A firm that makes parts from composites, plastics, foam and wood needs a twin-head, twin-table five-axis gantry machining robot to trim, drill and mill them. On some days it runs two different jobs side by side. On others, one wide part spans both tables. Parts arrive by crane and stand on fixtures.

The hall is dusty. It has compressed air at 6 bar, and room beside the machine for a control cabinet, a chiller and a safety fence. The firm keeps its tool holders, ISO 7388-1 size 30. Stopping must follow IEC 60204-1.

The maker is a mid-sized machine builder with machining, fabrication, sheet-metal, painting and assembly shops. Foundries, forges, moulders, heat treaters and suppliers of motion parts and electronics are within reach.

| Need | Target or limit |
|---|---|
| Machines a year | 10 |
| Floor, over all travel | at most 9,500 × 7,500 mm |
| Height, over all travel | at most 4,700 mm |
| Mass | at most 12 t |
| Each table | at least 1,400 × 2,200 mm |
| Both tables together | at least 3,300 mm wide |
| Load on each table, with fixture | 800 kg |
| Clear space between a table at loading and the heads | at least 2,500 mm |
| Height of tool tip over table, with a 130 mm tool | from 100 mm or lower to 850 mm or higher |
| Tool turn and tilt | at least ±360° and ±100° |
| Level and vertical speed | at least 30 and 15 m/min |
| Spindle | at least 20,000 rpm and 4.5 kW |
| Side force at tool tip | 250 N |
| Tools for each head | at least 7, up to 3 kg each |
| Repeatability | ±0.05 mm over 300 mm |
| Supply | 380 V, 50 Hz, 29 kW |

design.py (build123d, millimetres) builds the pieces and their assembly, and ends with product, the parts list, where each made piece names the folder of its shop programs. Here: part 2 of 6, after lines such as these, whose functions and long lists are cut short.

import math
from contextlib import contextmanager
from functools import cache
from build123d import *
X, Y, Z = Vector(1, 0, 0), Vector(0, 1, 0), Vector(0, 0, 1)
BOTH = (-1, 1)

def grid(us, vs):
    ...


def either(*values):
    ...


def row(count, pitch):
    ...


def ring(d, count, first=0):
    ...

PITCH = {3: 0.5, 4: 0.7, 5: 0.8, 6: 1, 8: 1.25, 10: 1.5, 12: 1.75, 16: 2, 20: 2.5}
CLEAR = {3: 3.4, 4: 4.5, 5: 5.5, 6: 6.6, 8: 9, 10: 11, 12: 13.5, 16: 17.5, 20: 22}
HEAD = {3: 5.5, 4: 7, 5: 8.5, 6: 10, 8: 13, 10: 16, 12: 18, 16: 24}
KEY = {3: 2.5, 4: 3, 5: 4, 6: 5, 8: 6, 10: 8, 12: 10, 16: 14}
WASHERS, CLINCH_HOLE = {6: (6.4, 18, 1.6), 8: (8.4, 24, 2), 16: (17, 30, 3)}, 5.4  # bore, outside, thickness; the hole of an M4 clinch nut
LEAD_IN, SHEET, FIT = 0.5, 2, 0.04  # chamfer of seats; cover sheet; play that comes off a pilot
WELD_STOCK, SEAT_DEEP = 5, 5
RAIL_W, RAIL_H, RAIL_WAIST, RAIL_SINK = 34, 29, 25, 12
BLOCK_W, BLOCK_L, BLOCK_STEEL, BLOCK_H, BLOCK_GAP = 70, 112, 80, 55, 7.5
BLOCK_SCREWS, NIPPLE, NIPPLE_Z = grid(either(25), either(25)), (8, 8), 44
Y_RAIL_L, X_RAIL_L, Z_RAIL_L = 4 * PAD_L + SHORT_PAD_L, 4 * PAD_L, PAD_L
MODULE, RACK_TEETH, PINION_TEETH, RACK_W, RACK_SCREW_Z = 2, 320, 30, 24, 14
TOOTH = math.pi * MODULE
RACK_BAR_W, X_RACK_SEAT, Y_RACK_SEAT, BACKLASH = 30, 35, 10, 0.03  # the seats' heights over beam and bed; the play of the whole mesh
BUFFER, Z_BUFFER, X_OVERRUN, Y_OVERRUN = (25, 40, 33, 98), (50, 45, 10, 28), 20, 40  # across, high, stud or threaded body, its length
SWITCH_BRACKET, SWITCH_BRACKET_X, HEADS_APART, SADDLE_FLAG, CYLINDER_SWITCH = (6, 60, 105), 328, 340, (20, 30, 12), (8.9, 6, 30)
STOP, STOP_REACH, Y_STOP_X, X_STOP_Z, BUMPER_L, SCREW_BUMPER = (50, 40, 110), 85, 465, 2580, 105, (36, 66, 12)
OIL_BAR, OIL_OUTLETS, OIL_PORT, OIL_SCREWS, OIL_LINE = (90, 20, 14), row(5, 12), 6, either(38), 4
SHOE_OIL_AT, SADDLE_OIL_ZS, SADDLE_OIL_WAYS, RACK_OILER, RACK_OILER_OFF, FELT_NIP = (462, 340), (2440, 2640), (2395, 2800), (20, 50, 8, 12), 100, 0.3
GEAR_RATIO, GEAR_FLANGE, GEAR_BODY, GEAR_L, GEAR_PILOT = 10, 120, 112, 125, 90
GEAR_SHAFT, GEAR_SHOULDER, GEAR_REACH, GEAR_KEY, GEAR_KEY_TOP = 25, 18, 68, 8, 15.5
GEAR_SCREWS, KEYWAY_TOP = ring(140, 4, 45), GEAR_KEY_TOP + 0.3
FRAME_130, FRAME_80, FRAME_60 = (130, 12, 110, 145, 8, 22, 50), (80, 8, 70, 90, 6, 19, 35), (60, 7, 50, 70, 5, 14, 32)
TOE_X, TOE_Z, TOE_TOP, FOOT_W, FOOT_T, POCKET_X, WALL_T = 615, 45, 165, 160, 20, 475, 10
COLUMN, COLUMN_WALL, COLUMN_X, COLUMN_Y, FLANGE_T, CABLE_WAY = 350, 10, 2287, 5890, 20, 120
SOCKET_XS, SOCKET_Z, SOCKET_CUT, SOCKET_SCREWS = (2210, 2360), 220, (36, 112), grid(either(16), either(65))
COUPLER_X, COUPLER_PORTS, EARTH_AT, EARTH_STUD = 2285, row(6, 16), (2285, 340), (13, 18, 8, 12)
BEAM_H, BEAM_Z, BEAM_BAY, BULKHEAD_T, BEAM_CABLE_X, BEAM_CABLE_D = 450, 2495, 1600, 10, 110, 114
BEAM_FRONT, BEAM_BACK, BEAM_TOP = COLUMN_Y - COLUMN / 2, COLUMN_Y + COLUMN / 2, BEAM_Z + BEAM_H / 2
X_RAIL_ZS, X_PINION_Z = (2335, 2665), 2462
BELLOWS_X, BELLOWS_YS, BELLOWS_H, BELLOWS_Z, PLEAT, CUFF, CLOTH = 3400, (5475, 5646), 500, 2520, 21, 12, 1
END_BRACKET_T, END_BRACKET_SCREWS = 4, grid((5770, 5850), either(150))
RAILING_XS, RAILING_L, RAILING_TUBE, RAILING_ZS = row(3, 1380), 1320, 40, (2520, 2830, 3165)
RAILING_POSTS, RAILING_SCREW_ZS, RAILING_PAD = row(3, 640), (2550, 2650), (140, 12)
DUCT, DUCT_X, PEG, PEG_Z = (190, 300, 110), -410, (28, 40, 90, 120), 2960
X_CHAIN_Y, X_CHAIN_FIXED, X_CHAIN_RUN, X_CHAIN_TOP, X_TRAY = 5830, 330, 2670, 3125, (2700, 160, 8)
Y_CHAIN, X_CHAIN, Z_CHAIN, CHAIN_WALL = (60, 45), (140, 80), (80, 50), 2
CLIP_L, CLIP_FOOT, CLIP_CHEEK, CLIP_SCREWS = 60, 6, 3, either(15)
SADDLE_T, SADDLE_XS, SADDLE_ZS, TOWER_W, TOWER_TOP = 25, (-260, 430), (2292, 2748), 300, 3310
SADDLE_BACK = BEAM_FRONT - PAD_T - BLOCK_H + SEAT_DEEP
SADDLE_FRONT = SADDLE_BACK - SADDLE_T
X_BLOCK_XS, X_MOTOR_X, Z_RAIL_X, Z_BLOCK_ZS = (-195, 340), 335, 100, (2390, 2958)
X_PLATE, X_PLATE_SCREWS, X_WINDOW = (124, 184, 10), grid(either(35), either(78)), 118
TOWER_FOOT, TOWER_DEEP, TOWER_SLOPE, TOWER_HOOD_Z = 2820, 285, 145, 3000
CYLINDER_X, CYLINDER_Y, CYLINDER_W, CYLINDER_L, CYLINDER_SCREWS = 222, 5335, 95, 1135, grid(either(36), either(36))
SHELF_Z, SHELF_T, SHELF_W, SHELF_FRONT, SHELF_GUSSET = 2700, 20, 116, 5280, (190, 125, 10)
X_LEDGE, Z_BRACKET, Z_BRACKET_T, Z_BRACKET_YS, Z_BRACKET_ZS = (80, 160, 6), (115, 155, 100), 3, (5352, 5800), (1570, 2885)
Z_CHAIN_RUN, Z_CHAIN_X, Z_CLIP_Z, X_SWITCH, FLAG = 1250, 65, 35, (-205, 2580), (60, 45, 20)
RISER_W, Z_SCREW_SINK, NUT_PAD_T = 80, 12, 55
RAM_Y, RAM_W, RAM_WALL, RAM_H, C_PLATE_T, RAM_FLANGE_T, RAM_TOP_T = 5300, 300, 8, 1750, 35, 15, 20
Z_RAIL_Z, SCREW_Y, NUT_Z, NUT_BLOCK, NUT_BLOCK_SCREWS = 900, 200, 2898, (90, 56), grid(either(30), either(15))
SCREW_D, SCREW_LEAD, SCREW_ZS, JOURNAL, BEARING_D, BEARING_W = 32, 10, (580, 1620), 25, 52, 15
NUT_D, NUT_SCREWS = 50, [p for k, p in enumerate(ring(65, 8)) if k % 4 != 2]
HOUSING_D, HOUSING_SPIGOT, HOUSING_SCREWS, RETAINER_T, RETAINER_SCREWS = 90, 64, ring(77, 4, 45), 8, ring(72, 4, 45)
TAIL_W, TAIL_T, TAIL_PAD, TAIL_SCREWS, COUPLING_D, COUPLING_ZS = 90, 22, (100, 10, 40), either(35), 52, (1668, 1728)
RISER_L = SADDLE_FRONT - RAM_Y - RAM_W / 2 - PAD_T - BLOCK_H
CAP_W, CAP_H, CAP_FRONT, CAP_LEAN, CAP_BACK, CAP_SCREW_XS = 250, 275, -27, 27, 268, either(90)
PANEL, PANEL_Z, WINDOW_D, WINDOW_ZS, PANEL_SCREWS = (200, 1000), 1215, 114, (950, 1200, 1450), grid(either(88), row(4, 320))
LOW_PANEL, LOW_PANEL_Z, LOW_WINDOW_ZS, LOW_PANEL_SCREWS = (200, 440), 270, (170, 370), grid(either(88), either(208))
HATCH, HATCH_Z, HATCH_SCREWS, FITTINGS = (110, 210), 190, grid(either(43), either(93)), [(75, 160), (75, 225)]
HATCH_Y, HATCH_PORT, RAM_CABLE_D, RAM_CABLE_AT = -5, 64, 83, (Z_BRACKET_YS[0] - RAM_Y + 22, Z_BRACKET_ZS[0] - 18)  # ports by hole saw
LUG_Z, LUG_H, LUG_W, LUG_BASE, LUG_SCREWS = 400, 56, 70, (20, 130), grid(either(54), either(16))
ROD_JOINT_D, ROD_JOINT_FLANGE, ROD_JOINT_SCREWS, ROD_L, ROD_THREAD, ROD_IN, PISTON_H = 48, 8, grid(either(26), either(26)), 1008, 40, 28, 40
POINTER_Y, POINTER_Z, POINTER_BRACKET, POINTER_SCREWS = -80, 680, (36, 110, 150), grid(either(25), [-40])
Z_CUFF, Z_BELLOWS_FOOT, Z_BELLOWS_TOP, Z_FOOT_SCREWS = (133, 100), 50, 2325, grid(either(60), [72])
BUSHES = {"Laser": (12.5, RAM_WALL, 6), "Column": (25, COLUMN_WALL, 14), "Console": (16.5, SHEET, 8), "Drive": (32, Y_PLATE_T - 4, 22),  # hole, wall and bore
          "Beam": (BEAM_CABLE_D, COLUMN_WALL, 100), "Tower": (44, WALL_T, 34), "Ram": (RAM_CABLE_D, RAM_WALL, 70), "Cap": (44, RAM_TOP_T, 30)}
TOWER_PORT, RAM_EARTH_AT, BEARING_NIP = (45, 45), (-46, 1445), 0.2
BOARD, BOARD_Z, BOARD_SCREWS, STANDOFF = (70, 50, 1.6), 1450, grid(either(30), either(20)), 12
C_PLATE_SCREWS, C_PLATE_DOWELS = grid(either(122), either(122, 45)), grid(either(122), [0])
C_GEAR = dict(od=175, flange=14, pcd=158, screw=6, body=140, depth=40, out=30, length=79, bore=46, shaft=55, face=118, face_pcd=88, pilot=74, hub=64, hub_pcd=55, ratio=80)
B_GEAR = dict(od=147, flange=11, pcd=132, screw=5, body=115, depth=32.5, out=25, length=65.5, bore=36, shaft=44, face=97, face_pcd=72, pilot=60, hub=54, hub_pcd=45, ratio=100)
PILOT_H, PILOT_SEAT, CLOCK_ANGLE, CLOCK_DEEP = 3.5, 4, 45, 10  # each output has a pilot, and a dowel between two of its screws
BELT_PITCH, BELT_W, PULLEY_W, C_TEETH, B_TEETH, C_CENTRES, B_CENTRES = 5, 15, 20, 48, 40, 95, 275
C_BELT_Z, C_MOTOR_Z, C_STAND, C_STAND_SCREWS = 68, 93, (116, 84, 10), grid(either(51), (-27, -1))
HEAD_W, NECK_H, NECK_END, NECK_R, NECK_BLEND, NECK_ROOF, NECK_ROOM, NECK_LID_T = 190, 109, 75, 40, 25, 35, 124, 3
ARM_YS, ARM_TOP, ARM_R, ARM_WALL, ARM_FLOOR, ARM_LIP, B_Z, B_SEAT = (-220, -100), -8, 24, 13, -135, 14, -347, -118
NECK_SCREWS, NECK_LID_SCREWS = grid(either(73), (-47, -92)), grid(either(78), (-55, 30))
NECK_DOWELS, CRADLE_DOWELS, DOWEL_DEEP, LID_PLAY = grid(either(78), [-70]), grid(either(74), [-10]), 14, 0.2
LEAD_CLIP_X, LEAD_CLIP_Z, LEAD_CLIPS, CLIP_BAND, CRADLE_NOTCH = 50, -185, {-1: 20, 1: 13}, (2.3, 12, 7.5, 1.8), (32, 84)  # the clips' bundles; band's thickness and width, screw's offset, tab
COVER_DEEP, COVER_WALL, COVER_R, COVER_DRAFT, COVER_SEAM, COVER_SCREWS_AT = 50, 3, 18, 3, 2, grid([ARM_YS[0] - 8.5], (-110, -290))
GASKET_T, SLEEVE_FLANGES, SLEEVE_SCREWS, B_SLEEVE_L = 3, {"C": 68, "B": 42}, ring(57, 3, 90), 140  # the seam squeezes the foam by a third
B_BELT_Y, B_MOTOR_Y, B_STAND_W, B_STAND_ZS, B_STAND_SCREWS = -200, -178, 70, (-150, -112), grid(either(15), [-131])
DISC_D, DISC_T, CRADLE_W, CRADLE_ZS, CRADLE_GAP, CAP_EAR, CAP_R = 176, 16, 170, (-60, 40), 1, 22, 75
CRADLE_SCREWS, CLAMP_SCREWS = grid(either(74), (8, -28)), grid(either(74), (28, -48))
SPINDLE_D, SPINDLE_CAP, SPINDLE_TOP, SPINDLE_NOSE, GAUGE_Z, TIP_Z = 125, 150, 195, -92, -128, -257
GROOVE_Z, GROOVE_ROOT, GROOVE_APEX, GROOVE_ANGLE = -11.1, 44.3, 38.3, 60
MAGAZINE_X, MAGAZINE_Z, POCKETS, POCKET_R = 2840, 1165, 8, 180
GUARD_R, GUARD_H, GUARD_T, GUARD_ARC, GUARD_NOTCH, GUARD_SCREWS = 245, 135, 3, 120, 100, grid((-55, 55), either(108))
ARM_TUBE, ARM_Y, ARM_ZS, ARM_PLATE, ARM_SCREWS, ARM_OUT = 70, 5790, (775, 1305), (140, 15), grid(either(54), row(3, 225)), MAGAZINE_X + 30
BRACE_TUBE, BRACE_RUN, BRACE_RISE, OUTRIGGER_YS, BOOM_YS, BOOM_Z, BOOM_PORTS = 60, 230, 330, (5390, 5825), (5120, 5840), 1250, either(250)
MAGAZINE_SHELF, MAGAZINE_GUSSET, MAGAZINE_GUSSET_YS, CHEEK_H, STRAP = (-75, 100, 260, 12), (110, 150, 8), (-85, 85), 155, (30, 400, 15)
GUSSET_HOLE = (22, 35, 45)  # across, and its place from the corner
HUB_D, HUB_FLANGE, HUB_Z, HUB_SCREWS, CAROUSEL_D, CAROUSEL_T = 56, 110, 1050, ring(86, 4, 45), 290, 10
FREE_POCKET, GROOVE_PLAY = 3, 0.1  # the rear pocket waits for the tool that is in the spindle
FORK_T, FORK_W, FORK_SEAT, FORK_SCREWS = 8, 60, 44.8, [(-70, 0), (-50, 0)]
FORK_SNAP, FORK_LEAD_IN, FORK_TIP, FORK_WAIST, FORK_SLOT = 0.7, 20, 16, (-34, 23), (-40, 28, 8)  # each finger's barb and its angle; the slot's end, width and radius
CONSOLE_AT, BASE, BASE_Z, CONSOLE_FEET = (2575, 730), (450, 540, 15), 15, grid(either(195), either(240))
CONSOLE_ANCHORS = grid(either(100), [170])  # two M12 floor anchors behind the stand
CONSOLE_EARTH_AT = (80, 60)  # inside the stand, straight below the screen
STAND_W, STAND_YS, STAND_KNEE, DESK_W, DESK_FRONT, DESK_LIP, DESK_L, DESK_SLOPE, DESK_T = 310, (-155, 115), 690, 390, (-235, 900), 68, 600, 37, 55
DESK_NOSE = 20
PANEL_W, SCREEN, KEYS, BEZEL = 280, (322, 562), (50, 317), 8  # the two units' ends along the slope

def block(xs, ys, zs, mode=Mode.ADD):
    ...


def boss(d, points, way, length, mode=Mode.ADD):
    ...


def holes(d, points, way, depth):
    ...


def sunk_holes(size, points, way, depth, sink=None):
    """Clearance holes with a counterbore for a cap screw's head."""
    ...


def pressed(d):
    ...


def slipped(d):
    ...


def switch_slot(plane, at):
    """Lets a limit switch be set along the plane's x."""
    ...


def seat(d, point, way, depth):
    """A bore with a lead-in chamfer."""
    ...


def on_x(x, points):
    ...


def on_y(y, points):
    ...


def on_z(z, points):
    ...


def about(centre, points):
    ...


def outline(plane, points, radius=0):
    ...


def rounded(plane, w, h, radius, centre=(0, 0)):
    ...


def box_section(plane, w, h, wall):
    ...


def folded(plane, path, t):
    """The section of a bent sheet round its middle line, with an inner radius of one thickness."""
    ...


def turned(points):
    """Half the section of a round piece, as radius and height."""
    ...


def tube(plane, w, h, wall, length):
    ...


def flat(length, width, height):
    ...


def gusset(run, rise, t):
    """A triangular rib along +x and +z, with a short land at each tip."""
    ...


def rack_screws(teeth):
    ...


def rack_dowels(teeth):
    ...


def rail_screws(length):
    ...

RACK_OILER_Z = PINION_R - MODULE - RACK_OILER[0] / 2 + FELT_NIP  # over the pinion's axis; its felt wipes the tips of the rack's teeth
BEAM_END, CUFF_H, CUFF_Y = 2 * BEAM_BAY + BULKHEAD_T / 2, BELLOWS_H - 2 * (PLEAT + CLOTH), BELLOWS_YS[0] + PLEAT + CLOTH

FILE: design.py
def make_railing_post():
    with BuildPart() as piece:
        extrude(box_section(Plane.XY, RAILING_TUBE, RAILING_TUBE, 3), amount=RAILING_ZS[2] - RAILING_TUBE - RAILING_ZS[0])
        points = grid([0], [z - RAILING_ZS[0] for z in RAILING_SCREW_ZS])
        holes(CLEAR[8], on_y(-RAILING_TUBE / 2, points), Y, 3)
        holes(CLEAR[12] + 2, on_y(RAILING_TUBE / 2, points), -Y, 3)  # the screw's head passes the rear wall
    return piece.part


def make_railing_top():
    return tube(Plane.YZ, RAILING_TUBE, RAILING_TUBE, 3, RAILING_L)


def make_railing_bar():
    return tube(Plane.YZ, RAILING_TUBE, RAILING_TUBE, 3, RAILING_POSTS[2] - RAILING_TUBE)


def make_railing_peg():
    shank, knob, neck, length = PEG
    with BuildPart() as piece:
        revolve(turned([(0, 0), (shank / 2, 0), (shank / 2, neck), (knob / 2, neck), (knob / 2, length - 2), (knob / 2 - 2, length), (0, length)]), Axis.Z)
    return piece.part


# ---------------------------------------------------------------- saddles

NUT_BLOCK_Z = NUT_Z - NUT_BLOCK[1] / 2
SADDLE_SEATS = ((SADDLE_ZS[0] - 2, X_RAIL_ZS[0] + BLOCK_W / 2 + 4), (X_RAIL_ZS[1] - BLOCK_W / 2 - 2, X_RAIL_ZS[1] + BLOCK_W / 2))
X_BLOCK_SCREWS = [p for at in grid(X_BLOCK_XS, X_RAIL_ZS) for p in about(at, BLOCK_SCREWS)]
Z_BLOCK_SCREWS = [p for at in grid(either(Z_RAIL_X), Z_BLOCK_ZS) for p in about(at, BLOCK_SCREWS)]


def saddle_plate(hand):
    """hand 1: the outer side is +x. The X blocks lie in two seats across its back, and the upper seat's shoulder rests on them."""
    (inner, outer), (low, high), w, back = SADDLE_XS, SADDLE_ZS, TOWER_W / 2, SADDLE_T / 2
    points = [(inner, low), (outer, low), (outer, high), (w, high), (w, TOWER_TOP), (-w, TOWER_TOP), (-w, high), (inner, high)]
    here = lambda at: [(hand * x, z - BEAM_Z) for x, z in at]
    through = lambda d, at: holes(d, on_y(back, here(at)), -Y, SADDLE_T)
    with BuildPart() as piece:
        extrude(outline(Plane.XZ, here(points)[::hand]), amount=back, both=True)
        for zs in SADDLE_SEATS:
            block(either(outer), (back - SEAT_DEEP, back), [z - BEAM_Z for z in zs], Mode.SUBTRACT)
        through(CLEAR[8], X_BLOCK_SCREWS)
        sunk_holes(8, on_y(back, here(Z_BLOCK_SCREWS)), -Y, SADDLE_T, Z_SCREW_SINK)
        through(CLEAR[10], about((0, NUT_BLOCK_Z), NUT_BLOCK_SCREWS))
        extrude(rounded(Plane.XZ, X_WINDOW, X_WINDOW, 10, *here([(X_MOTOR_X, X_PINION_Z)])), amount=SADDLE_T, both=True, mode=Mode.SUBTRACT)
        through(8, about((X_MOTOR_X, X_PINION_Z), X_PLATE_SCREWS + [(-RACK_OILER_OFF, RACK_OILER_Z)]))
        extrude(switch_slot(Plane.XZ, *here([X_SWITCH])), amount=SADDLE_T, both=True, mode=Mode.SUBTRACT)
        through(5, grid(OIL_SCREWS, SADDLE_OIL_ZS[:1]) + grid([0], [SADDLE_OIL_ZS[1] + z for z in OIL_SCREWS]))
        through(CLEAR[12], grid([0], SADDLE_OIL_WAYS))
    return piece.part


def make_left_saddle_plate():
    return saddle_plate(-1)


def make_right_saddle_plate():
    return saddle_plate(1)


def make_saddle_flag():
    """Reaches from the left saddle's back to the right saddle's limit switch, before their bumpers meet."""
    (root, wide, t), face, tip = SADDLE_FLAG, BEAM_FRONT - FLAG[1] - SADDLE_BACK, HEADS_APART + X_SWITCH[0] - SADDLE_XS[0]
    with BuildPart() as piece:
        extrude(outline(Plane.XY, [(-root, 0), (0, 0), (0, face), (tip, face), (tip, face + wide), (-root, face + wide)]), amount=t / 2, both=True)
    return piece.part


def make_x_drive_plate():
    """Comes off to the front with gearbox and pinion; its wide holes set the mesh by 1.5 either way."""
    w, h, t = X_PLATE
    with BuildPart() as piece:
        extrude(rounded(Plane.XZ, w, h, 8), amount=t, dir=-Y)
        holes(GEAR_PILOT, [(0, 0, 0)], -Y, t)
        holes(CLEAR[8], on_y(0, GEAR_SCREWS), -Y, t)
        holes(CLEAR[10], on_y(0, X_PLATE_SCREWS), -Y, t)
    return piece.part


def make_saddle_bumper():
    """Keeps the two saddles far enough apart for the folded bellows."""
    with BuildPart() as piece:
        block((0, BUMPER_L), either(STOP[0] / 2), either(STOP[0] / 2))
        holes(BUFFER[2], [(BUMPER_L, 0, 0)], -X, BUFFER[3] + 5)
    return piece.part


TOWER_CABLE_ZS = (X_CHAIN_TOP - X_CHAIN[1] / 2, Z_BRACKET_ZS[1])


def tower_side(y, z, w, h):
    top = TOWER_TOP - TOWER_FOOT
    with BuildPart() as piece:
        extrude(outline(Plane.YZ, [(0, 0), (TOWER_DEEP, 0), (TOWER_DEEP, top - TOWER_SLOPE), (TOWER_DEEP - TOWER_SLOPE, top), (0, top)]), amount=WALL_T / 2, both=True)
        extrude(rounded(Plane.YZ, w, h, 15, (y - SADDLE_BACK, z - TOWER_FOOT)), amount=WALL_T, both=True, mode=Mode.SUBTRACT)
        holes(BUSHES["Tower"][0], [(WALL_T / 2, *TOWER_PORT)], -X, WALL_T)  # way out for the saddle's own leads
    return piece.part


def make_tower_outer_side():
    return tower_side(X_CHAIN_Y, TOWER_CABLE_ZS[0], 124, 66)


def make_tower_inner_side():
    return tower_side(Z_BRACKET_YS[1] + 20, TOWER_CABLE_ZS[1] - 5, 100, 84)


def make_tower_hood():
    top, back = TOWER_TOP - TOWER_FOOT - 4, TOWER_DEEP - 4
    path = [(0, top), (back - TOWER_SLOPE + 2, top), (back, top - TOWER_SLOPE + 2), (back, TOWER_HOOD_Z - TOWER_FOOT)]
    with BuildPart() as piece:
        extrude(folded(Plane.YZ, path, 4), amount=TOWER_W / 2 - WALL_T, both=True)
    return piece.part


def make_x_chain_ledge():
    with BuildPart() as piece:
        Box(*X_LEDGE)
        holes(6, on_z(X_LEDGE[2] / 2, grid(CLIP_SCREWS, [0])), -Z, X_LEDGE[2])
    return piece.part


def make_z_chain_bracket():
    x, y = Z_BRACKET[0] - Z_BRACKET_T / 2, (Z_BRACKET[1] - Z_BRACKET_T) / 2
    with BuildPart() as piece:
        extrude(folded(Plane.XY, [(0, -y), (x, -y), (x, y), (0, y)], Z_BRACKET_T), amount=Z_BRACKET[2] / 2, both=True)
        holes(CLEAR[5], on_y(Z_BRACKET[1] / 2, grid([Z_CHAIN_X + u for u in CLIP_SCREWS], either(Z_CLIP_Z))), -Y, Z_BRACKET_T)
    return piece.part


def make_bellows_frame():
    return flat(END_BRACKET_T, SADDLE_FRONT - CUFF_Y, CUFF_H)


def make_z_bellows_frame():
    """The ram's rails and screw pass through it."""
    w, deep = Z_CUFF
    with BuildPart() as piece:
        block(either(w + PLEAT), (4, SADDLE_FRONT - RAM_Y - RAM_W / 2), (0, END_BRACKET_T))
        extrude(rounded(Plane.XY, 2 * w - 2, 2 * deep - 2, 5), amount=END_BRACKET_T, mode=Mode.SUBTRACT)
    return piece.part


def make_cylinder_shelf():
    with BuildPart() as piece:
        block(either(SHELF_W / 2), (SHELF_FRONT - CYLINDER_Y, SADDLE_FRONT - CYLINDER_Y), (-SHELF_T, 0))
        holes(46, [(0, 0, 0)], -Z, SHELF_T)  # ISO 15552, bore 80
        holes(CLEAR[10], on_z(0, CYLINDER_SCREWS), -Z, SHELF_T)
    return piece.part


def make_shelf_gusset():
    return gusset(*SHELF_GUSSET)


def make_block_riser():
    """A rib welded up the saddle's front; both Z blocks of a rail lie on its seat, y = 0, against one shoulder."""
    zs, w = (Z_BLOCK_ZS[0] - BLOCK_STEEL / 2, Z_BLOCK_ZS[1] + BLOCK_STEEL / 2), BLOCK_W / 2
    with BuildPart() as piece:
        block((-w, RISER_W - w), (0, RISER_L), zs)
        block((w, RISER_W - w), (-SEAT_DEEP, 0), zs)
        holes(CLEAR[8], on_y(0, [p for z in Z_BLOCK_ZS for p in about((0, z), BLOCK_SCREWS)]), Y, RISER_L)
        holes(Z_BUFFER[2], [(0, Z_BUFFER[0] / 2, zs[1])], -Z, Z_BUFFER[3] + 6)  # for the buffer
    return piece.part


def make_nut_pad():
    """Milled with the risers' seats, so that the ball nut lies in line with the rails."""
    with BuildPart() as piece:
        Box(NUT_BLOCK[0], NUT_PAD_T, NUT_BLOCK[1])
        holes(CLEAR[10], on_y(-NUT_PAD_T / 2, NUT_BLOCK_SCREWS), Y, NUT_PAD_T)
    return piece.part


def make_nut_block():
    back = SADDLE_FRONT - NUT_PAD_T - RAM_Y - SCREW_Y
    with BuildPart() as piece:
        block(either(NUT_BLOCK[0] / 2), (-40, back), (-NUT_BLOCK[1], 0))
        seat(NUT_D, (0, 0, 0), -Z, NUT_BLOCK[1])  # DIN 69051 nut, 32 x 10
        holes(8, on_z(0, NUT_SCREWS), -Z, 24)
        holes(10, on_y(back, about((0, -NUT_BLOCK[1] / 2), NUT_BLOCK_SCREWS)), -Y, 28)
    return piece.part


# ---------------------------------------------------------------- rams

RAM_TUBE_ZS = (C_PLATE_T + RAM_FLANGE_T, RAM_H - RAM_TOP_T)
TAIL_Z, LASER_CABLE_AT = SCREW_ZS[0] - TAIL_T / 2, (RAM_W / 2, POINTER_Y + 35, POINTER_Z + 45)


def ram_tube(hand):
    """hand 1: the outer side is +x. Hatch, fittings and pointer are on +x on both rams."""
    w = RAM_W / 2
    with BuildPart() as piece:
        extrude(box_section(Plane.XY.offset(RAM_TUBE_ZS[0]), RAM_W, RAM_W, RAM_WALL), amount=RAM_TUBE_ZS[1] - RAM_TUBE_ZS[0])
        holes(WINDOW_D, on_y(-w, grid([0], WINDOW_ZS + LOW_WINDOW_ZS)), Y, RAM_WALL)
        holes(HATCH_PORT, on_x(w, about((HATCH_Y, HATCH_Z), grid([0], either(45)))), -X, RAM_WALL)
        holes(RAM_CABLE_D, [(-hand * w, *RAM_CABLE_AT)], hand * X, RAM_WALL)
        holes(4, on_y(-w, about((0, PANEL_Z), PANEL_SCREWS) + about((0, LOW_PANEL_Z), LOW_PANEL_SCREWS)), Y, RAM_WALL)
        holes(4, on_x(w, about((HATCH_Y, HATCH_Z), HATCH_SCREWS)), -X, RAM_WALL)
        holes(10, on_x(w, FITTINGS), -X, RAM_WALL)
        holes(6, on_x(w, about((POINTER_Y, POINTER_Z), POINTER_SCREWS)), -X, RAM_WALL)
        holes(BUSHES["Laser"][0], [LASER_CABLE_AT], -X, RAM_WALL)
        holes(8, on_x(hand * w, about((CYLINDER_Y - RAM_Y, LUG_Z), LUG_SCREWS)), -hand * X, RAM_WALL)
        holes(8, on_y(w, grid(TAIL_SCREWS, [TAIL_Z])), -Y, RAM_WALL)
        holes(6, on_y(w, Z_FOOT_SCREWS), -Y, RAM_WALL)
        holes(3, on_y(w, about((0, BOARD_Z), BOARD_SCREWS)), -Y, RAM_WALL)
        holes(EARTH_STUD[2], on_y(w, [RAM_EARTH_AT]), -Y, RAM_WALL)
    return piece.part


def make_left_ram_tube():
    return ram_tube(-1)


def make_right_ram_tube():
    return ram_tube(1)


def make_ram_flange():
    with BuildPart() as piece:
        extrude(rounded(Plane.XY, RAM_W, RAM_W, 2 * RAM_WALL), amount=RAM_FLANGE_T)
        extrude(rounded(Plane.XY, 190, 235, 15, (0, -22)), amount=RAM_FLANGE_T, mode=Mode.SUBTRACT)
        holes(10, on_z(0, C_PLATE_SCREWS), Z, RAM_FLANGE_T)
        holes(pressed(10), on_z(0, C_PLATE_DOWELS), Z, RAM_FLANGE_T)
    return piece.part


RAM_TOP_CABLE_Y = 70


def make_ram_top():
    w, c = RAM_W / 2, CAP_W / 2
    with BuildPart() as piece:
        with BuildSketch():
            RectangleRounded(RAM_W, RAM_W, 2 * RAM_WALL)
            with Locations((0, (w + CAP_BACK) / 2)):
                Rectangle(2 * c, CAP_BACK - w)
        extrude(amount=-RAM_TOP_T)
        seat(FRAME_130[2], (0, SCREW_Y, 0), -Z, 6)
        holes(HOUSING_SPIGOT, [(0, SCREW_Y, 0)], -Z, RAM_TOP_T)
        sunk_holes(6, on_z(-6, about((0, SCREW_Y), HOUSING_SCREWS)), -Z, RAM_TOP_T)
        holes(8, on_z(0, about((0, SCREW_Y), ring(FRAME_130[3], 4, 45))), -Z, RAM_TOP_T)
        holes(5, on_z(0, grid(CAP_SCREW_XS, [CAP_FRONT - 16])), -Z, RAM_TOP_T)
        holes(BUSHES["Cap"][0], on_z(0, [(0, RAM_TOP_CABLE_Y)]), -Z, RAM_TOP_T)
        holes(5, on_y(CAP_BACK, grid(CAP_SCREW_XS, [-RAM_TOP_T / 2])), -Y, 16)
    return piece.part


def make_cap_hood():
    t = SHEET / 2
    path = [(CAP_FRONT - 26, t), (CAP_FRONT, t), (CAP_FRONT + CAP_LEAN, CAP_H - t), (CAP_BACK, CAP_H - t)]
    with BuildPart() as piece:
        extrude(folded(Plane.YZ, path, SHEET), amount=CAP_W / 2 - SHEET, both=True)
        holes(CLEAR[5], on_z(0, grid(CAP_SCREW_XS, [CAP_FRONT - 16])), Z, SHEET)
    return piece.part


def make_cap_side():
    with BuildPart() as piece:
        extrude(outline(Plane.YZ, [(CAP_FRONT - 1, 0), (CAP_BACK, 0), (CAP_BACK, CAP_H), (CAP_FRONT + CAP_LEAN - 1, CAP_H)]), amount=SHEET / 2, both=True)
    return piece.part


def make_cap_back():
    with BuildPart() as piece:
        block(either(CAP_W / 2), (0, SHEET), (-RAM_TOP_T, CAP_H))
        holes(CLEAR[5], on_y(0, grid(CAP_SCREW_XS, [-RAM_TOP_T / 2])), Y, SHEET)
        with BuildSketch(Plane.XZ):  # vents for the motor
            with Locations((0, CAP_H / 2)), GridLocations(1, 24, 1, 7):
                SlotOverall(160, 8)
        extrude(amount=2 * SHEET, both=True, mode=Mode.SUBTRACT)
    return piece.part


def make_ram_panel():
    with BuildPart() as piece:
        extrude(rounded(Plane.XZ, *PANEL, 15), amount=4, dir=-Y)
        holes(CLEAR[4], on_y(0, PANEL_SCREWS), -Y, 4)
    return piece.part


def make_low_ram_panel():
    """Opens on the C motor and its plug."""
    with BuildPart() as piece:
        extrude(rounded(Plane.XZ, *LOW_PANEL, 8), amount=SHEET, dir=-Y)
        holes(CLEAR[4], on_y(0, LOW_PANEL_SCREWS), -Y, SHEET)
    return piece.part


def make_ram_hatch():
    with BuildPart() as piece:
        extrude(rounded(Plane.YZ, *HATCH, 8), amount=SHEET, dir=X)
        holes(CLEAR[4], on_x(0, HATCH_SCREWS), X, SHEET)
    return piece.part


def make_z_bellows_foot():
    z = Z_BELLOWS_FOOT - 1.5
    with BuildPart() as piece:
        extrude(folded(Plane.YZ, [(1.5, z + 36), (1.5, z), (Z_CUFF[1] + 6, z)], 3), amount=Z_CUFF[0] + 4, both=True)
        holes(CLEAR[6], on_y(0, Z_FOOT_SCREWS), Y, 3)
    return piece.part


def make_pointer_bracket():
    out, deep, high = POINTER_BRACKET
    with BuildPart() as piece:
        extrude(folded(Plane.XZ, [(1.5, -high / 2), (1.5, 0), (out - 1.5, 0), (out - 1.5, high / 2)], 3), amount=deep / 2, both=True)
        holes(CLEAR[6], on_x(0, POINTER_SCREWS), X, 3)
        holes(CLEAR[4], on_x(out, grid((-35, -5), [45])), -X, 3)
    return piece.part


def make_rod_lug():
    reach = CYLINDER_X - RAM_W / 2
    with BuildPart() as piece:
        with BuildSketch() as plan:
            with Locations((LUG_BASE[0] / 2, 0)):
                Rectangle(*LUG_BASE)
            Rectangle(reach + LUG_W / 2, LUG_W, align=(Align.MIN, Align.CENTER))
            fillet([v for v in plan.vertices() if abs(v.X - LUG_BASE[0]) < 1e-6 and abs(v.Y) < LUG_W / 2 + 1], 10.5)
        extrude(amount=LUG_H / 2, both=True)
        holes(ROD_JOINT_D + 2, [(reach, 0, LUG_H / 2)], -Z, LUG_H)
        holes(6, on_z(-LUG_H / 2, about((reach, 0), ROD_JOINT_SCREWS)), Z, 18)
        holes(CLEAR[8], on_x(0, LUG_SCREWS), X, LUG_BASE[0])
    return piece.part


def make_screw_housing():
    """Holds the two 7205 bearings against a shoulder and hides the coupling; it ends short of them, so that the retainer nips their rings."""
    r, top, pair = HOUSING_D / 2, RAM_TUBE_ZS[1] - SCREW_ZS[1], 2 * BEARING_W
    spigot, b = (HOUSING_SPIGOT - FIT) / 2, BEARING_D / 2
    with BuildPart() as piece:
        revolve(turned([(b + LEAD_IN, BEARING_NIP), (r, BEARING_NIP), (r, top), (spigot, top), (spigot, top + 3.5), (spigot - LEAD_IN, top + 4), (29, top + 4), (29, pair + 8), (22.5, pair + 8), (22.5, pair), (b, pair), (b, BEARING_NIP + LEAD_IN)]), Axis.Z)
        holes(6, on_z(top, HOUSING_SCREWS), -Z, 18)
        holes(5, on_z(0, RETAINER_SCREWS), Z, 16)
        holes(18, on_y(r, grid([0], (60, 92))), -Y, 25)  # for the coupling's key
    return piece.part


def make_bearing_retainer():
    with BuildPart() as piece:
        revolve(turned([(22.5, -RETAINER_T), (HOUSING_D / 2, -RETAINER_T), (HOUSING_D / 2, 0), (22.5, 0)]), Axis.Z)
        holes(CLEAR[5], on_z(0, RETAINER_SCREWS), -Z, RETAINER_T)
    return piece.part


def make_tail_pad():
    """Milled with the rail pads, so that the screw's lower bearing lies in line with the rails."""
    with BuildPart() as piece:
        Box(*TAIL_PAD)
        holes(CLEAR[8], on_y(TAIL_PAD[1] / 2, grid(TAIL_SCREWS, [0])), -Y, TAIL_PAD[1])
    return piece.part


def make_tail_block():
    """The screw's lower bearing floats in it."""
    with BuildPart() as piece:
        block(either(TAIL_W / 2), (RAM_W / 2 + TAIL_PAD[1] - SCREW_Y, 36), either(TAIL_T / 2))
        seat(BEARING_D, (0, 0, TAIL_T / 2), -Z, BEARING_W + 0.5)  # 6205
        holes(BEARING_D - 7, [(0, 0, TAIL_T / 2)], -Z, TAIL_T)
        holes(CLEAR[8], on_y(36, grid(TAIL_SCREWS, [0])), -Y, 90)
    return piece.part


C_STAND_SINK = 9


def make_c_plate():
    with BuildPart() as piece:
        extrude(rounded(Plane.XY, RAM_W + 6, RAM_W + 12, 6, (0, 3)), amount=C_PLATE_T)
        seat(C_GEAR["body"], (0, 0, 0), Z, C_PLATE_T)
        holes(6, on_z(0, ring(C_GEAR["pcd"], 12)), Z, 20)
        sunk_holes(10, on_z(0, C_PLATE_SCREWS), Z, C_PLATE_T)
        holes(slipped(10), on_z(0, C_PLATE_DOWELS), Z, C_PLATE_T)
        stand = on_z(0, about((0, -C_CENTRES), C_STAND_SCREWS))  # wide holes let the motor's stand shift by 1.5 to tension the belt
        holes(CLEAR[8], stand, Z, C_PLATE_T)
        holes(WASHERS[6][1] + 4, stand, Z, C_STAND_SINK)
    return piece.part


def make_c_motor_stand():
    """A bridge over the belt; z = 0 under the motor's flange."""
    w, deep, t = C_STAND
    with BuildPart() as piece:
        block(either(w / 2), either(deep / 2), (-t, 0))
        for s in BOTH:
            block((s * (w / 2 - 14), s * w / 2), (-deep / 2, 12), (C_PLATE_T - C_MOTOR_Z, 0))
        seat(FRAME_80[2], (0, 0, 0), -Z, t)
        holes(6, on_z(0, ring(FRAME_80[3], 4, 45)), -Z, t)
        holes(6, on_z(C_PLATE_T - C_MOTOR_Z, C_STAND_SCREWS), Z, 18)
    return piece.part


def make_junction_board():  # gathers the head's sensors on 24 V
    with BuildPart() as piece:
        block(either(BOARD[0] / 2), either(BOARD[1] / 2), (0, BOARD[2]))
        holes(3.2, on_z(0, BOARD_SCREWS), Z, BOARD[2])
    return piece.part


# ---------------------------------------------------------------- heads

def make_head_neck():
    w, arm, r = HEAD_W / 2, ARM_YS[1], NECK_BLEND
    with BuildPart() as piece:
        with BuildSketch(Plane.YZ):
            with BuildLine():
                Polyline((arm + r, -NECK_H), (NECK_END, -NECK_H), (NECK_END, 0), (arm, 0), (arm, -NECK_H - r + 4), (arm + 1.5, -NECK_H - r + 4))
                RadiusArc((arm + 1.5, -NECK_H - r + 4), (arm + r, -NECK_H), r)
            make_face()
        extrude(amount=w, both=True)
        fillet(piece.edges().filter_by(Axis.Z).group_by(Axis.Y)[-1], NECK_R)
        extrude(rounded(Plane.XY.offset(-NECK_ROOF), NECK_ROOM, 200, 20, (0, -42)), amount=-NECK_H, mode=Mode.SUBTRACT)
        seat(C_GEAR["pilot"], (0, 0, 0), -Z, PILOT_SEAT)
        holes(slipped(6), on_z(0, ring(C_GEAR["face_pcd"], 1, CLOCK_ANGLE)), -Z, DOWEL_DEEP)
        seat(C_GEAR["bore"] - 2, (0, 0, -NECK_ROOF), Z, NECK_ROOF)
        holes(CLEAR[6], on_z(0, ring(C_GEAR["face_pcd"], 12)), -Z, NECK_ROOF)
        holes(8, on_y(arm, NECK_SCREWS), Y, 24)
        holes(pressed(8), on_y(arm, NECK_DOWELS), Y, DOWEL_DEEP)
        holes(4, on_z(-NECK_H, NECK_LID_SCREWS), Z, 14)
        holes(4, on_z(-NECK_ROOF, SLEEVE_SCREWS), Z, 12)
    return piece.part


def make_neck_lid():
    """Its tongue runs on between the neck's blends to the arm, and shuts the chips out."""
    with BuildPart() as piece:
        block(either(HEAD_W / 2), (ARM_YS[1] + NECK_BLEND, NECK_END), (-NECK_LID_T, 0))
        fillet(piece.edges().filter_by(Axis.Z).group_by(Axis.Y)[-1], NECK_R)
        block(either(NECK_ROOM / 2 - LID_PLAY), (ARM_YS[1] + LID_PLAY, 0), (-NECK_LID_T, 0))
        holes(CLEAR[4], on_z(0, NECK_LID_SCREWS), -Z, NECK_LID_T)
    return piece.part


def arm_outline(y, inset):
    """The head's side: round below the B axis, with two rounded corners on top."""
    w = HEAD_W / 2 - inset
    with BuildSketch(Plane.XZ.offset(-y)) as sketch:
        with BuildLine():
            FilletPolyline((-w, B_Z), (-w, ARM_TOP - inset), (w, ARM_TOP - inset), (w, B_Z), radius=ARM_R - inset)
            ThreePointArc((w, B_Z), (0, B_Z - w), (-w, B_Z))
        make_face()
    return sketch.sketch


LIP_INSET, B_MOTOR_Z = 4, B_Z + B_CENTRES
ARM_FITTING, ARM_FEED_X = (-118, -122), 68
LEAD_CLIP_SCREWS = [(s * (LEAD_CLIP_X + d / 2 + CLIP_BAND[2]), LEAD_CLIP_Z) for s, d in LEAD_CLIPS.items()]


def make_head_arm():
    outer, inner = ARM_YS
    with BuildPart() as piece:
        extrude(arm_outline(outer, 0), amount=inner - outer, dir=Y)
        extrude(arm_outline(outer, LIP_INSET), amount=ARM_LIP, dir=-Y)
        extrude(arm_outline(ARM_FLOOR, ARM_WALL), amount=HEAD_W, dir=-Y, mode=Mode.SUBTRACT)
        extrude(rounded(Plane.XZ, NECK_ROOM, NECK_H - NECK_ROOF - 2, 11, (0, -(NECK_H + NECK_ROOF) / 2)), amount=HEAD_W, dir=-Y, mode=Mode.SUBTRACT)
        holes(B_GEAR["od"] + 3, [(0, inner, B_Z)], -Y, inner - B_SEAT)
        seat(B_GEAR["body"], (0, B_SEAT, B_Z), -Y, B_SEAT - ARM_FLOOR)
        holes(5, on_y(B_SEAT, about((0, B_Z), ring(B_GEAR["pcd"], 12))), -Y, B_SEAT - ARM_FLOOR)
        holes(CLEAR[8], on_y(inner, NECK_SCREWS), -Y, inner - ARM_FLOOR)
        holes(slipped(8), on_y(inner, NECK_DOWELS), -Y, DOWEL_DEEP)
        holes(6, on_y(ARM_FLOOR, B_STAND_SCREWS), Y, 20)
        holes(5, on_y(ARM_FLOOR, LEAD_CLIP_SCREWS), Y, 14)
        for s in BOTH:
            holes(4, on_x(s * HEAD_W / 2, COVER_SCREWS_AT), -s * X, ARM_WALL)
        holes(10, on_x(HEAD_W / 2, [ARM_FITTING]), -X, 16)  # blast air comes out here
        holes(CLEAR[6], on_x(HEAD_W / 2, [ARM_FITTING]), -X, HEAD_W / 2 - ARM_FEED_X)
        holes(10, [(ARM_FEED_X, ARM_FLOOR, ARM_FITTING[1])], Y, 24)  # and goes in here
    return piece.part


def cover_dome(inset):
    """The head cover's outside, or with an inset its inside."""
    deep = COVER_DEEP - COVER_SEAM - inset
    with BuildPart() as dome:
        extrude(arm_outline(ARM_YS[0] - COVER_SEAM, inset), amount=deep, dir=-Y, taper=COVER_DRAFT)
        fillet(dome.faces().sort_by(Axis.Y)[0].edges(), COVER_R - inset)
    return dome.part


def make_head_cover():
    with BuildPart() as piece:
        add(cover_dome(0))
        add(cover_dome(COVER_WALL), mode=Mode.SUBTRACT)
        holes(CLEAR[4], on_x(HEAD_W / 2, COVER_SCREWS_AT), -X, HEAD_W)
    return piece.part


def make_b_motor_stand():
    """Its wide holes let it shift by 1.5 to tension the belt."""
    face = B_MOTOR_Y - 8
    with BuildPart() as piece:
        block(either(B_STAND_W / 2), (face, ARM_FLOOR), B_STAND_ZS)
        block(either(B_STAND_W / 2), (face, B_MOTOR_Y), (B_STAND_ZS[1], B_MOTOR_Z + B_STAND_W / 2))
        seat(FRAME_60[2], (0, B_MOTOR_Y, B_MOTOR_Z), -Y, 8)
        holes(5, on_y(B_MOTOR_Y, about((0, B_MOTOR_Z), ring(FRAME_60[3], 4, 45))), -Y, 8)
        holes(CLEAR[8], on_y(ARM_FLOOR, B_STAND_SCREWS), -Y, ARM_FLOOR - face)
    return piece.part

def sleeve(gear, length, flange, screws=()):
    """Lines a reducer's spinning bore, so that the cables don't rub; it slips in and is held by its flange."""
    bore, r = gear["bore"] / 2 - 3, gear["bore"] / 2 - 1.1
    with BuildPart() as piece:
        revolve(turned([(bore, -3), (flange / 2, -3), (flange / 2, 0), (r, 0), (r, length - LEAD_IN), (r - LEAD_IN, length), (bore, length)]), Axis.Z)
        if screws:
            holes(CLEAR[4], on_z(0, screws), -Z, 3)
    return piece.part


def make_c_sleeve():
    return sleeve(C_GEAR, 145, SLEEVE_FLANGES["C"], SLEEVE_SCREWS)


def make_b_sleeve():
    return sleeve(B_GEAR, B_SLEEVE_L, SLEEVE_FLANGES["B"])


B_FACE = B_SEAT + B_GEAR["out"]


def make_spindle_disc():
    """On the B output, z = 0; x is the head's x and -y its z."""
    r, bore, pilot = DISC_D / 2, B_GEAR["bore"] / 2 - 1, B_GEAR["pilot"] / 2
    with BuildPart() as piece:
        revolve(turned([(bore, PILOT_SEAT), (pilot, PILOT_SEAT), (pilot, LEAD_IN), (pilot + LEAD_IN, 0), (r, 0), (r, DISC_T - 1), (r - 1, DISC_T), (bore + 5, DISC_T), (bore + 5, DISC_T - 3), (bore, DISC_T - 3)]), Axis.Z)
        sunk_holes(5, on_z(DISC_T, ring(B_GEAR["face_pcd"], 12)), -Z, DISC_T)
        holes(slipped(5), on_z(0, ring(B_GEAR["face_pcd"], 1, -CLOCK_ANGLE)), Z, CLOCK_DEEP - 2)
        holes(8, on_z(DISC_T, [(x, -z) for x, z in CRADLE_SCREWS]), -Z, DISC_T)
        holes(pressed(8), on_z(DISC_T, [(x, -z) for x, z in CRADLE_DOWELS]), -Z, DISC_T)
    return piece.part


def make_spindle_cradle():
    """The spindle's leads come out of the B sleeve, and fan out upward through the notch in its back."""
    back, face, (narrow, wide), top = B_FACE + DISC_T, -CRADLE_GAP / 2, CRADLE_NOTCH, CRADLE_ZS[1]
    with BuildPart() as piece:
        block(either(CRADLE_W / 2), (back, face), CRADLE_ZS)
        holes(SPINDLE_D, [(0, 0, top)], -Z, 100)
        with BuildSketch(Plane.XZ.offset(-back)) as notch:
            Polygon((-narrow / 2, -narrow / 2), (narrow / 2, -narrow / 2), (wide / 2, top), (-wide / 2, top), align=None)
            fillet(notch.vertices().group_by(Axis.Y)[0], narrow / 2)
        extrude(amount=face - back, dir=Y, mode=Mode.SUBTRACT)
        sunk_holes(8, on_y(face, CRADLE_SCREWS), -Y, face - back, 35.5)
        holes(slipped(8), on_y(back, CRADLE_DOWELS), Y, DOWEL_DEEP)
        holes(8, on_y(face, CLAMP_SCREWS), -Y, 24)
    return piece.part


def make_spindle_clamp():
    face = CRADLE_GAP / 2
    with BuildPart() as piece:
        with BuildSketch(Plane.XY.offset(CRADLE_ZS[0])) as section:
            Circle(CAP_R)
            Rectangle(CRADLE_W, 2 * (CAP_EAR + face))
            fillet([v for v in section.vertices() if abs(v.X) < CAP_R], 10.5)
            Circle(SPINDLE_D / 2, mode=Mode.SUBTRACT)
            with Locations((0, face)):
                Rectangle(2 * CRADLE_W, CRADLE_W, align=(Align.CENTER, Align.MAX), mode=Mode.SUBTRACT)
        extrude(amount=CRADLE_ZS[1] - CRADLE_ZS[0])
        holes(CLEAR[8], on_y(face, CLAMP_SCREWS), Y, CAP_EAR)
        holes(HEAD[8] + 1, on_y(face + CAP_EAR - 2, CLAMP_SCREWS), Y, CAP_R)
    return piece.part


# ---------------------------------------------------------------- magazines

ARM_ROOT = COLUMN_X + COLUMN / 2 + 2 * ARM_PLATE[1]


def arm_plate(d):
    with BuildPart() as piece:
        Box(ARM_PLATE[1], ARM_PLATE[0], ARM_ZS[1] - ARM_ZS[0])
        holes(d, on_x(ARM_PLATE[1] / 2, ARM_SCREWS), -X, ARM_PLATE[1])
    return piece.part


def make_magazine_pad():
    return arm_plate(10)


def make_magazine_flange():
    return arm_plate(CLEAR[10])


def make_magazine_post():
    return tube(Plane.XY, ARM_TUBE, ARM_TUBE, 4, ARM_ZS[1] - ARM_ZS[0] - ARM_TUBE)


def make_magazine_arm():
    return tube(Plane.YZ, ARM_TUBE, ARM_TUBE, 4, ARM_OUT - ARM_ROOT)


def make_magazine_outrigger():
    return tube(Plane.XZ, ARM_TUBE, ARM_TUBE, 4, OUTRIGGER_YS[1] - OUTRIGGER_YS[0])


BRACE_L, BRACE_ANGLE = math.hypot(BRACE_RUN, BRACE_RISE), math.degrees(math.atan2(BRACE_RISE, BRACE_RUN))


def make_magazine_brace():
    """Mitred to the post at x = 0 and to the arm at its other end."""
    low, high, h = math.tan(math.radians(BRACE_ANGLE)), 1 / math.tan(math.radians(BRACE_ANGLE)), BRACE_TUBE
    with BuildPart() as piece:
        extrude(box_section(Plane.YZ, h, h, 3), amount=2 * BRACE_L, both=True)
        extrude(outline(Plane.XZ, [(-low * h, -h), (BRACE_L + high * h, -h), (BRACE_L - high * h, h), (low * h, h)]), amount=h, both=True, mode=Mode.INTERSECT)
    return piece.part


def make_magazine_boom():
    with BuildPart() as piece:
        extrude(box_section(Plane.XZ, ARM_TUBE, ARM_TUBE, 4), amount=(BOOM_YS[1] - BOOM_YS[0]) / 2, both=True)
        with BuildSketch(Plane.YZ):
            with Locations(*grid(BOOM_PORTS, [0])):
                SlotOverall(80, 46)
        extrude(amount=ARM_TUBE, mode=Mode.SUBTRACT)
    return piece.part


def make_boom_cap():
    with BuildPart() as piece:
        extrude(rounded(Plane.XZ, ARM_TUBE, ARM_TUBE, 8), amount=SHEET / 2, both=True)
    return piece.part


def make_boom_strap():
    return flat(*STRAP)


def make_magazine_cheek():
    front, back = -MAGAZINE_SHELF[2] / 2, OUTRIGGER_YS[0] - RAM_Y
    with BuildPart() as piece:
        extrude(outline(Plane.YZ, [(front, 0), (back, 0), (back, CHEEK_H), (front + 30, CHEEK_H), (front, CHEEK_H - 30)]), amount=MAGAZINE_SHELF[3] / 2, both=True)
    return piece.part


def make_magazine_gusset():
    (d, x, z), t = GUSSET_HOLE, MAGAZINE_GUSSET[2]
    with BuildPart() as piece:
        add(gusset(*MAGAZINE_GUSSET))
        holes(d, [(x, -t / 2, z)], Y, t)
    return piece.part


def make_magazine_shelf():
    inner, outer, deep, t = MAGAZINE_SHELF
    with BuildPart() as piece:
        block((inner, outer), either(deep / 2), (-t, 0))
        holes(GEAR_PILOT, [(0, 0, 0)], -Z, t)
        holes(CLEAR[8], on_z(0, GEAR_SCREWS), -Z, t)
        holes(6, on_z(0, GUARD_SCREWS), -Z, t)
    return piece.part


def make_guard_lid():
    chord = GUARD_R * math.sin(math.radians(GUARD_ARC / 2))
    with BuildPart() as piece:
        with BuildSketch():
            Circle(GUARD_R)
            Rectangle(2 * chord, 2 * GUARD_R, mode=Mode.INTERSECT)
            with Locations((-GUARD_NOTCH - GUARD_R / 2, 0)):  # the spindle comes in here
                RectangleRounded(GUARD_R, 2 * GUARD_NOTCH, 30, mode=Mode.SUBTRACT)
            Circle(82, mode=Mode.SUBTRACT)
        extrude(amount=-GUARD_T)
        holes(CLEAR[6], on_z(0, GUARD_SCREWS), -Z, GUARD_T)
    return piece.part


def make_guard_band():
    with BuildPart() as piece:
        revolve(turned([(GUARD_R - SHEET, -GUARD_H), (GUARD_R, -GUARD_H), (GUARD_R, 0), (GUARD_R - SHEET, 0)]), Axis.Z, GUARD_ARC)
    return piece.part


HUB_L = MAGAZINE_Z - GEAR_SHOULDER - HUB_Z


def make_carousel_hub():
    r, bore = HUB_D / 2, GEAR_SHAFT / 2
    with BuildPart() as piece:
        revolve(turned([(bore, 0), (HUB_FLANGE / 2, 0), (HUB_FLANGE / 2, 14), (r, 14), (r, HUB_L), (bore + LEAD_IN, HUB_L), (bore, HUB_L - LEAD_IN)]), Axis.Z)
        block((0, KEYWAY_TOP), either(GEAR_KEY / 2), (0, HUB_L), Mode.SUBTRACT)  # DIN 6885 keyway
        holes(6, on_z(0, HUB_SCREWS), Z, 14)
    return piece.part


def make_carousel_disc():
    with BuildPart() as piece:
        boss(CAROUSEL_D, [(0, 0, 0)], -Z, CAROUSEL_T)
        holes(CLEAR[10], [(0, 0, 0)], -Z, CAROUSEL_T)
        holes(CLEAR[6], on_z(0, HUB_SCREWS), -Z, CAROUSEL_T)
        holes(5, on_z(0, [p for x, _ in FORK_SCREWS for p in ring(2 * (POCKET_R + x), POCKETS)]), -Z, CAROUSEL_T)
    return piece.part


def groove_half(d):
    """Half the width of a holder's groove at that diameter."""
    return (d - GROOVE_APEX) / 2 * math.tan(math.radians(GROOVE_ANGLE / 2))


FORK_BEVEL = FORK_T / 2 + GROOVE_PLAY - groove_half(FORK_SEAT)  # how deep the bevel on each face goes
FORK_RAMP = FORK_SEAT / 2 * math.cos(math.acos((GROOVE_ROOT - 2 * FORK_SNAP) / FORK_SEAT) + math.radians(FORK_LEAD_IN))  # from the seat's middle to the line of a lead-in


def make_tool_fork():
    """Two springy fingers whose V ridge snaps into the groove of an ISO 7388-1 size 30 holder, with about 50 N."""
    root, run, (end, wide, radius) = FORK_SCREWS[0][0] - 12, FORK_BEVEL / math.tan(math.radians(GROOVE_ANGLE / 2)), FORK_SLOT
    side = [(root, 14), FORK_WAIST, (-10, FORK_W / 2), (FORK_TIP, FORK_W / 2)]
    ridge = lambda u: [(0, 0), (0, -FORK_T), (u + run, -FORK_T), (u, FORK_BEVEL - FORK_T), (u, -FORK_BEVEL), (u + run, 0)]
    with BuildPart() as piece:
        with BuildSketch():
            Polygon(*[(x, -y) for x, y in side], *side[::-1], align=None)
            with Locations((end / 2, 0)):
                RectangleRounded(-end, wide, radius, mode=Mode.SUBTRACT)
        extrude(amount=-FORK_T)
        revolve(turned(ridge(FORK_SEAT / 2)), Axis.Z, mode=Mode.SUBTRACT)
        for s in BOTH:
            along = X.rotate(Axis.Z, s * FORK_LEAD_IN)
            across = Z.cross(along) * s
            extrude(outline(Plane((0, 0, 0), x_dir=across, z_dir=across.cross(Z)), ridge(FORK_RAMP)), amount=FORK_SEAT, dir=along, mode=Mode.SUBTRACT)
        holes(CLEAR[5], on_z(0, FORK_SCREWS), -Z, FORK_T)
    return piece.part


# ---------------------------------------------------------------- console

BASE_TOP = BASE_Z + BASE[2]


def on_desk(along, above=0):
    """y and z of a point on the sloping desk."""
    c, s = math.cos(math.radians(DESK_SLOPE)), math.sin(math.radians(DESK_SLOPE))
    return DESK_FRONT[0] + along * c - above * s, DESK_FRONT[1] + along * s + above * c


def desk_plane(along, above=0):
    return Plane((0, *on_desk(along, above)), x_dir=X, z_dir=(0, *(b - a for a, b in zip(on_desk(0), on_desk(0, 1)))))


STAND_FRONT_TOP = on_desk((STAND_YS[0] - on_desk(0, -SHEET)[0]) / math.cos(math.radians(DESK_SLOPE)), -SHEET)
STAND_BACK_TOP, HANDWHEEL_PORT = on_desk(DESK_L - 12, -SHEET), (40, STAND_KNEE + 20)


def panel_screws(ends):
    return grid(either(PANEL_W / 2 - 8), either((ends[1] - ends[0]) / 2 - 8))


def make_console_base():
    with BuildPart() as piece:
        extrude(rounded(Plane.XY, *BASE[:2], 40), amount=BASE[2])
        holes(8, on_z(0, [*CONSOLE_FEET, CONSOLE_EARTH_AT]), Z, BASE[2])
        holes(CLEAR[12] + 2, on_z(0, CONSOLE_ANCHORS), Z, BASE[2])
    return piece.part


def make_console_side():
    points = [(STAND_YS[0], BASE_TOP), (STAND_YS[1], BASE_TOP), (STAND_YS[1], STAND_KNEE), STAND_BACK_TOP, STAND_FRONT_TOP]
    with BuildPart() as piece:
        extrude(outline(Plane.YZ, points), amount=SHEET / 2, both=True)
        holes(BUSHES["Console"][0], [(SHEET / 2, *HANDWHEEL_PORT)], -X, SHEET)  # for the lead of an optional handwheel
    return piece.part


def make_console_front():
    with BuildPart() as piece:
        block(either(STAND_W / 2 - SHEET), (STAND_YS[0], STAND_YS[0] + SHEET), (BASE_TOP, DESK_FRONT[1] - DESK_LIP + 25))
    return piece.part


CONSOLE_SOCKET_Z = 160


def make_console_back():
    y = STAND_YS[1] - SHEET / 2
    with BuildPart() as piece:
        extrude(folded(Plane.YZ, [(y, BASE_TOP), (y, STAND_KNEE), (STAND_BACK_TOP[0] - 2, STAND_BACK_TOP[1] - 4)], SHEET), amount=STAND_W / 2 - SHEET, both=True)
        extrude(rounded(Plane.XZ, *SOCKET_CUT, 3, (0, CONSOLE_SOCKET_Z)), amount=2 * y, dir=Y, mode=Mode.SUBTRACT)
        holes(CLINCH_HOLE, on_y(STAND_YS[1], about((0, CONSOLE_SOCKET_Z), SOCKET_SCREWS)), -Y, SHEET)
    return piece.part


def make_console_desk():
    t = SHEET / 2
    nose = on_desk(t * math.tan(math.radians(45 - DESK_SLOPE / 2)), -t)
    with BuildPart() as piece:
        with BuildSketch(Plane.YZ):
            with BuildLine():
                FilletPolyline((nose[0], DESK_FRONT[1] - DESK_LIP), nose, on_desk(DESK_L / 2, -t), radius=DESK_NOSE - t)
                FilletPolyline(on_desk(DESK_L / 2, -t), on_desk(DESK_L - t, -t), on_desk(DESK_L - t, -DESK_T), radius=1.5 * SHEET)
            trace(line_width=SHEET)
        extrude(amount=DESK_W / 2 - SHEET, both=True)
        for ends in (SCREEN, KEYS):
            plane = desk_plane(sum(ends) / 2)
            extrude(rounded(plane, PANEL_W - 32, ends[1] - ends[0] - 26, 3), amount=SHEET, both=True, mode=Mode.SUBTRACT)
            holes(CLINCH_HOLE, [plane.from_local_coords(p) for p in panel_screws(ends)], -plane.z_dir, SHEET)
    return piece.part


def make_desk_cheek():
    low = DESK_FRONT[1] - DESK_LIP
    with BuildPart() as piece:
        with BuildSketch(Plane.YZ) as side:
            Polygon((DESK_FRONT[0], low), (DESK_FRONT[0] + 35, low), on_desk(70, -DESK_T), on_desk(DESK_L, -DESK_T), on_desk(DESK_L), on_desk(0), align=None)
            nose, *corners = side.vertices().sort_by_distance((*DESK_FRONT, 0))
            fillet(corners, 4)
            fillet(side.vertices().sort_by_distance(nose)[0], DESK_NOSE)
        extrude(amount=SHEET / 2, both=True)
    return piece.part


# ---------------------------------------------------------------- bought parts

def make_screw(kind, size, length):
    """ISO 4762 cap, ISO 7380 button, ISO 10642 countersunk or ISO 4026 set screw."""
    r, tip = size / 2, PITCH[size] * 0.6
    head = {"Cap": [(r, 0), (HEAD[size] / 2, 0), (HEAD[size] / 2, 0.9 * size), (HEAD[size] / 2 - 0.1 * size, size)],
            "Button": [(r, 0), (0.95 * size, 0), (0.95 * size, 0.1 * size), (0.75 * size, 0.38 * size), (0.4 * size, 0.55 * size)],
            "Sunk": [(r, -0.62 * size), (1.12 * size, 0)], "Set": [(r, 0)]}[kind]
    top = head[-1][1]
    with BuildPart() as piece:
        revolve(turned([(0, -length), (r - tip, -length), (r, tip - length), *head, (0, top)]), Axis.Z)
        with BuildSketch(Plane.XY.offset(top)):
            RegularPolygon(KEY[size] * (0.5 if kind == "Cap" else 0.35), 6, major_radius=False)
        extrude(amount=-0.4 * size, mode=Mode.SUBTRACT)
    return piece.part


def make_dowel(d, length):
    """ISO 2338."""
    r, lead = d / 2, d / 10
    with BuildPart() as piece:
        revolve(turned([(0, 0), (r - lead, 0), (r, lead), (r, length - lead), (r - lead, length), (0, length)]), Axis.Z)
    return piece.part


def hexagon(across, low, high):
    with BuildSketch(Plane.XY.offset(low)) as sketch:
        RegularPolygon(across / 2, 6, major_radius=False)
    extrude(sketch.sketch, amount=high - low)


def washer(size):
    bore, outside, t = WASHERS[size]
    with BuildPart() as piece:
        boss(outside, [(0, 0, 0)], Z, t)
        holes(bore, [(0, 0, 0)], Z, t)
    return piece.part


def nut(size, across, height):
    with BuildPart() as piece:
        hexagon(across, 0, height)
        holes(size, [(0, 0, 0)], Z, height)
    return piece.part


def make_clinch_nut():
    with BuildPart() as piece:
        revolve(turned([(2, -0.9), (CLINCH_HOLE / 2, -0.9), (CLINCH_HOLE / 2, 0), (3.95, 0), (3.95, 2), (2, 2)]), Axis.Z)
    return piece.part


def rail_section(play):
    w, n, h = RAIL_W / 2 + play, RAIL_WAIST / 2 + play, RAIL_H
    half = [(w, -play), (w, 13), (n, 17), (n, 20), (w, 23), (w, h - 1.5 + play), (w - 1.5, h + play)]
    return outline(Plane.YZ, half + [(-y, z) for y, z in half[::-1]])


def rail(length):  # the caps over its screws are left out
    end = [(length / 2, 0), (length / 2, RAIL_H - 1), (length / 2 - 1, RAIL_H)]
    with BuildPart() as piece:
        extrude(rail_section(0), amount=length / 2, both=True)
        extrude(outline(Plane.XZ, end + [(-x, z) for x, z in end[::-1]]), amount=RAIL_W, both=True, mode=Mode.INTERSECT)  # lead-in for the blocks
        sunk_holes(8, on_z(RAIL_H, grid(rail_screws(length), [0])), -Z, RAIL_H, RAIL_SINK)
    return piece.part


def make_y_rail():
    return rail(Y_RAIL_L)


def make_x_rail():
    return rail(X_RAIL_L)


def make_z_rail():
    return rail(Z_RAIL_L)


def make_rail_block():
    with BuildPart() as piece:
        block(either(BLOCK_STEEL / 2), either(BLOCK_W / 2), (BLOCK_GAP, BLOCK_H))
        block(either(BLOCK_L / 2), either(BLOCK_W / 2 - 1), (BLOCK_GAP, BLOCK_H - 2.5))  # ball returns and wipers
        boss(NIPPLE[0], [(BLOCK_L / 2, 0, NIPPLE_Z)], X, NIPPLE[1])  # oil inlet
        extrude(rail_section(0.15), amount=BLOCK_L, both=True, mode=Mode.SUBTRACT)
        holes(8, on_z(BLOCK_H, BLOCK_SCREWS), -Z, 13)
    return piece.part


FLANK = math.tan(math.radians(20))


def rack(count):
    """Teeth down, pitch line on z = 0, seat toward +y."""
    root, back = 1.25 * MODULE, RACK_W - MODULE
    tooth = [(s * (TOOTH / 4 - BACKLASH / 4 + z * FLANK), z) for s, z in ((-1, root), (-1, -MODULE), (1, -MODULE), (1, root))]
    teeth = [(x + u, z) for x in row(count, TOOTH) for u, z in tooth]
    end = count * TOOTH / 2 - 0.1
    with BuildPart() as piece:
        extrude(Face(Wire.make_polygon([(x, -RACK_W / 2, z) for x, z in [(-end, back), (-end, root), *teeth, (end, root), (end, back)]])), amount=RACK_W, dir=Y)
        sunk_holes(6, on_y(-RACK_W / 2, grid(rack_screws(count), [RACK_SCREW_Z])), Y, RACK_W)
        holes(slipped(6), on_y(-RACK_W / 2, grid(rack_dowels(count), [RACK_SCREW_Z])), Y, RACK_W)
    return piece.part


PINION_HUB, PINION_SCREW_Z = 44, -31
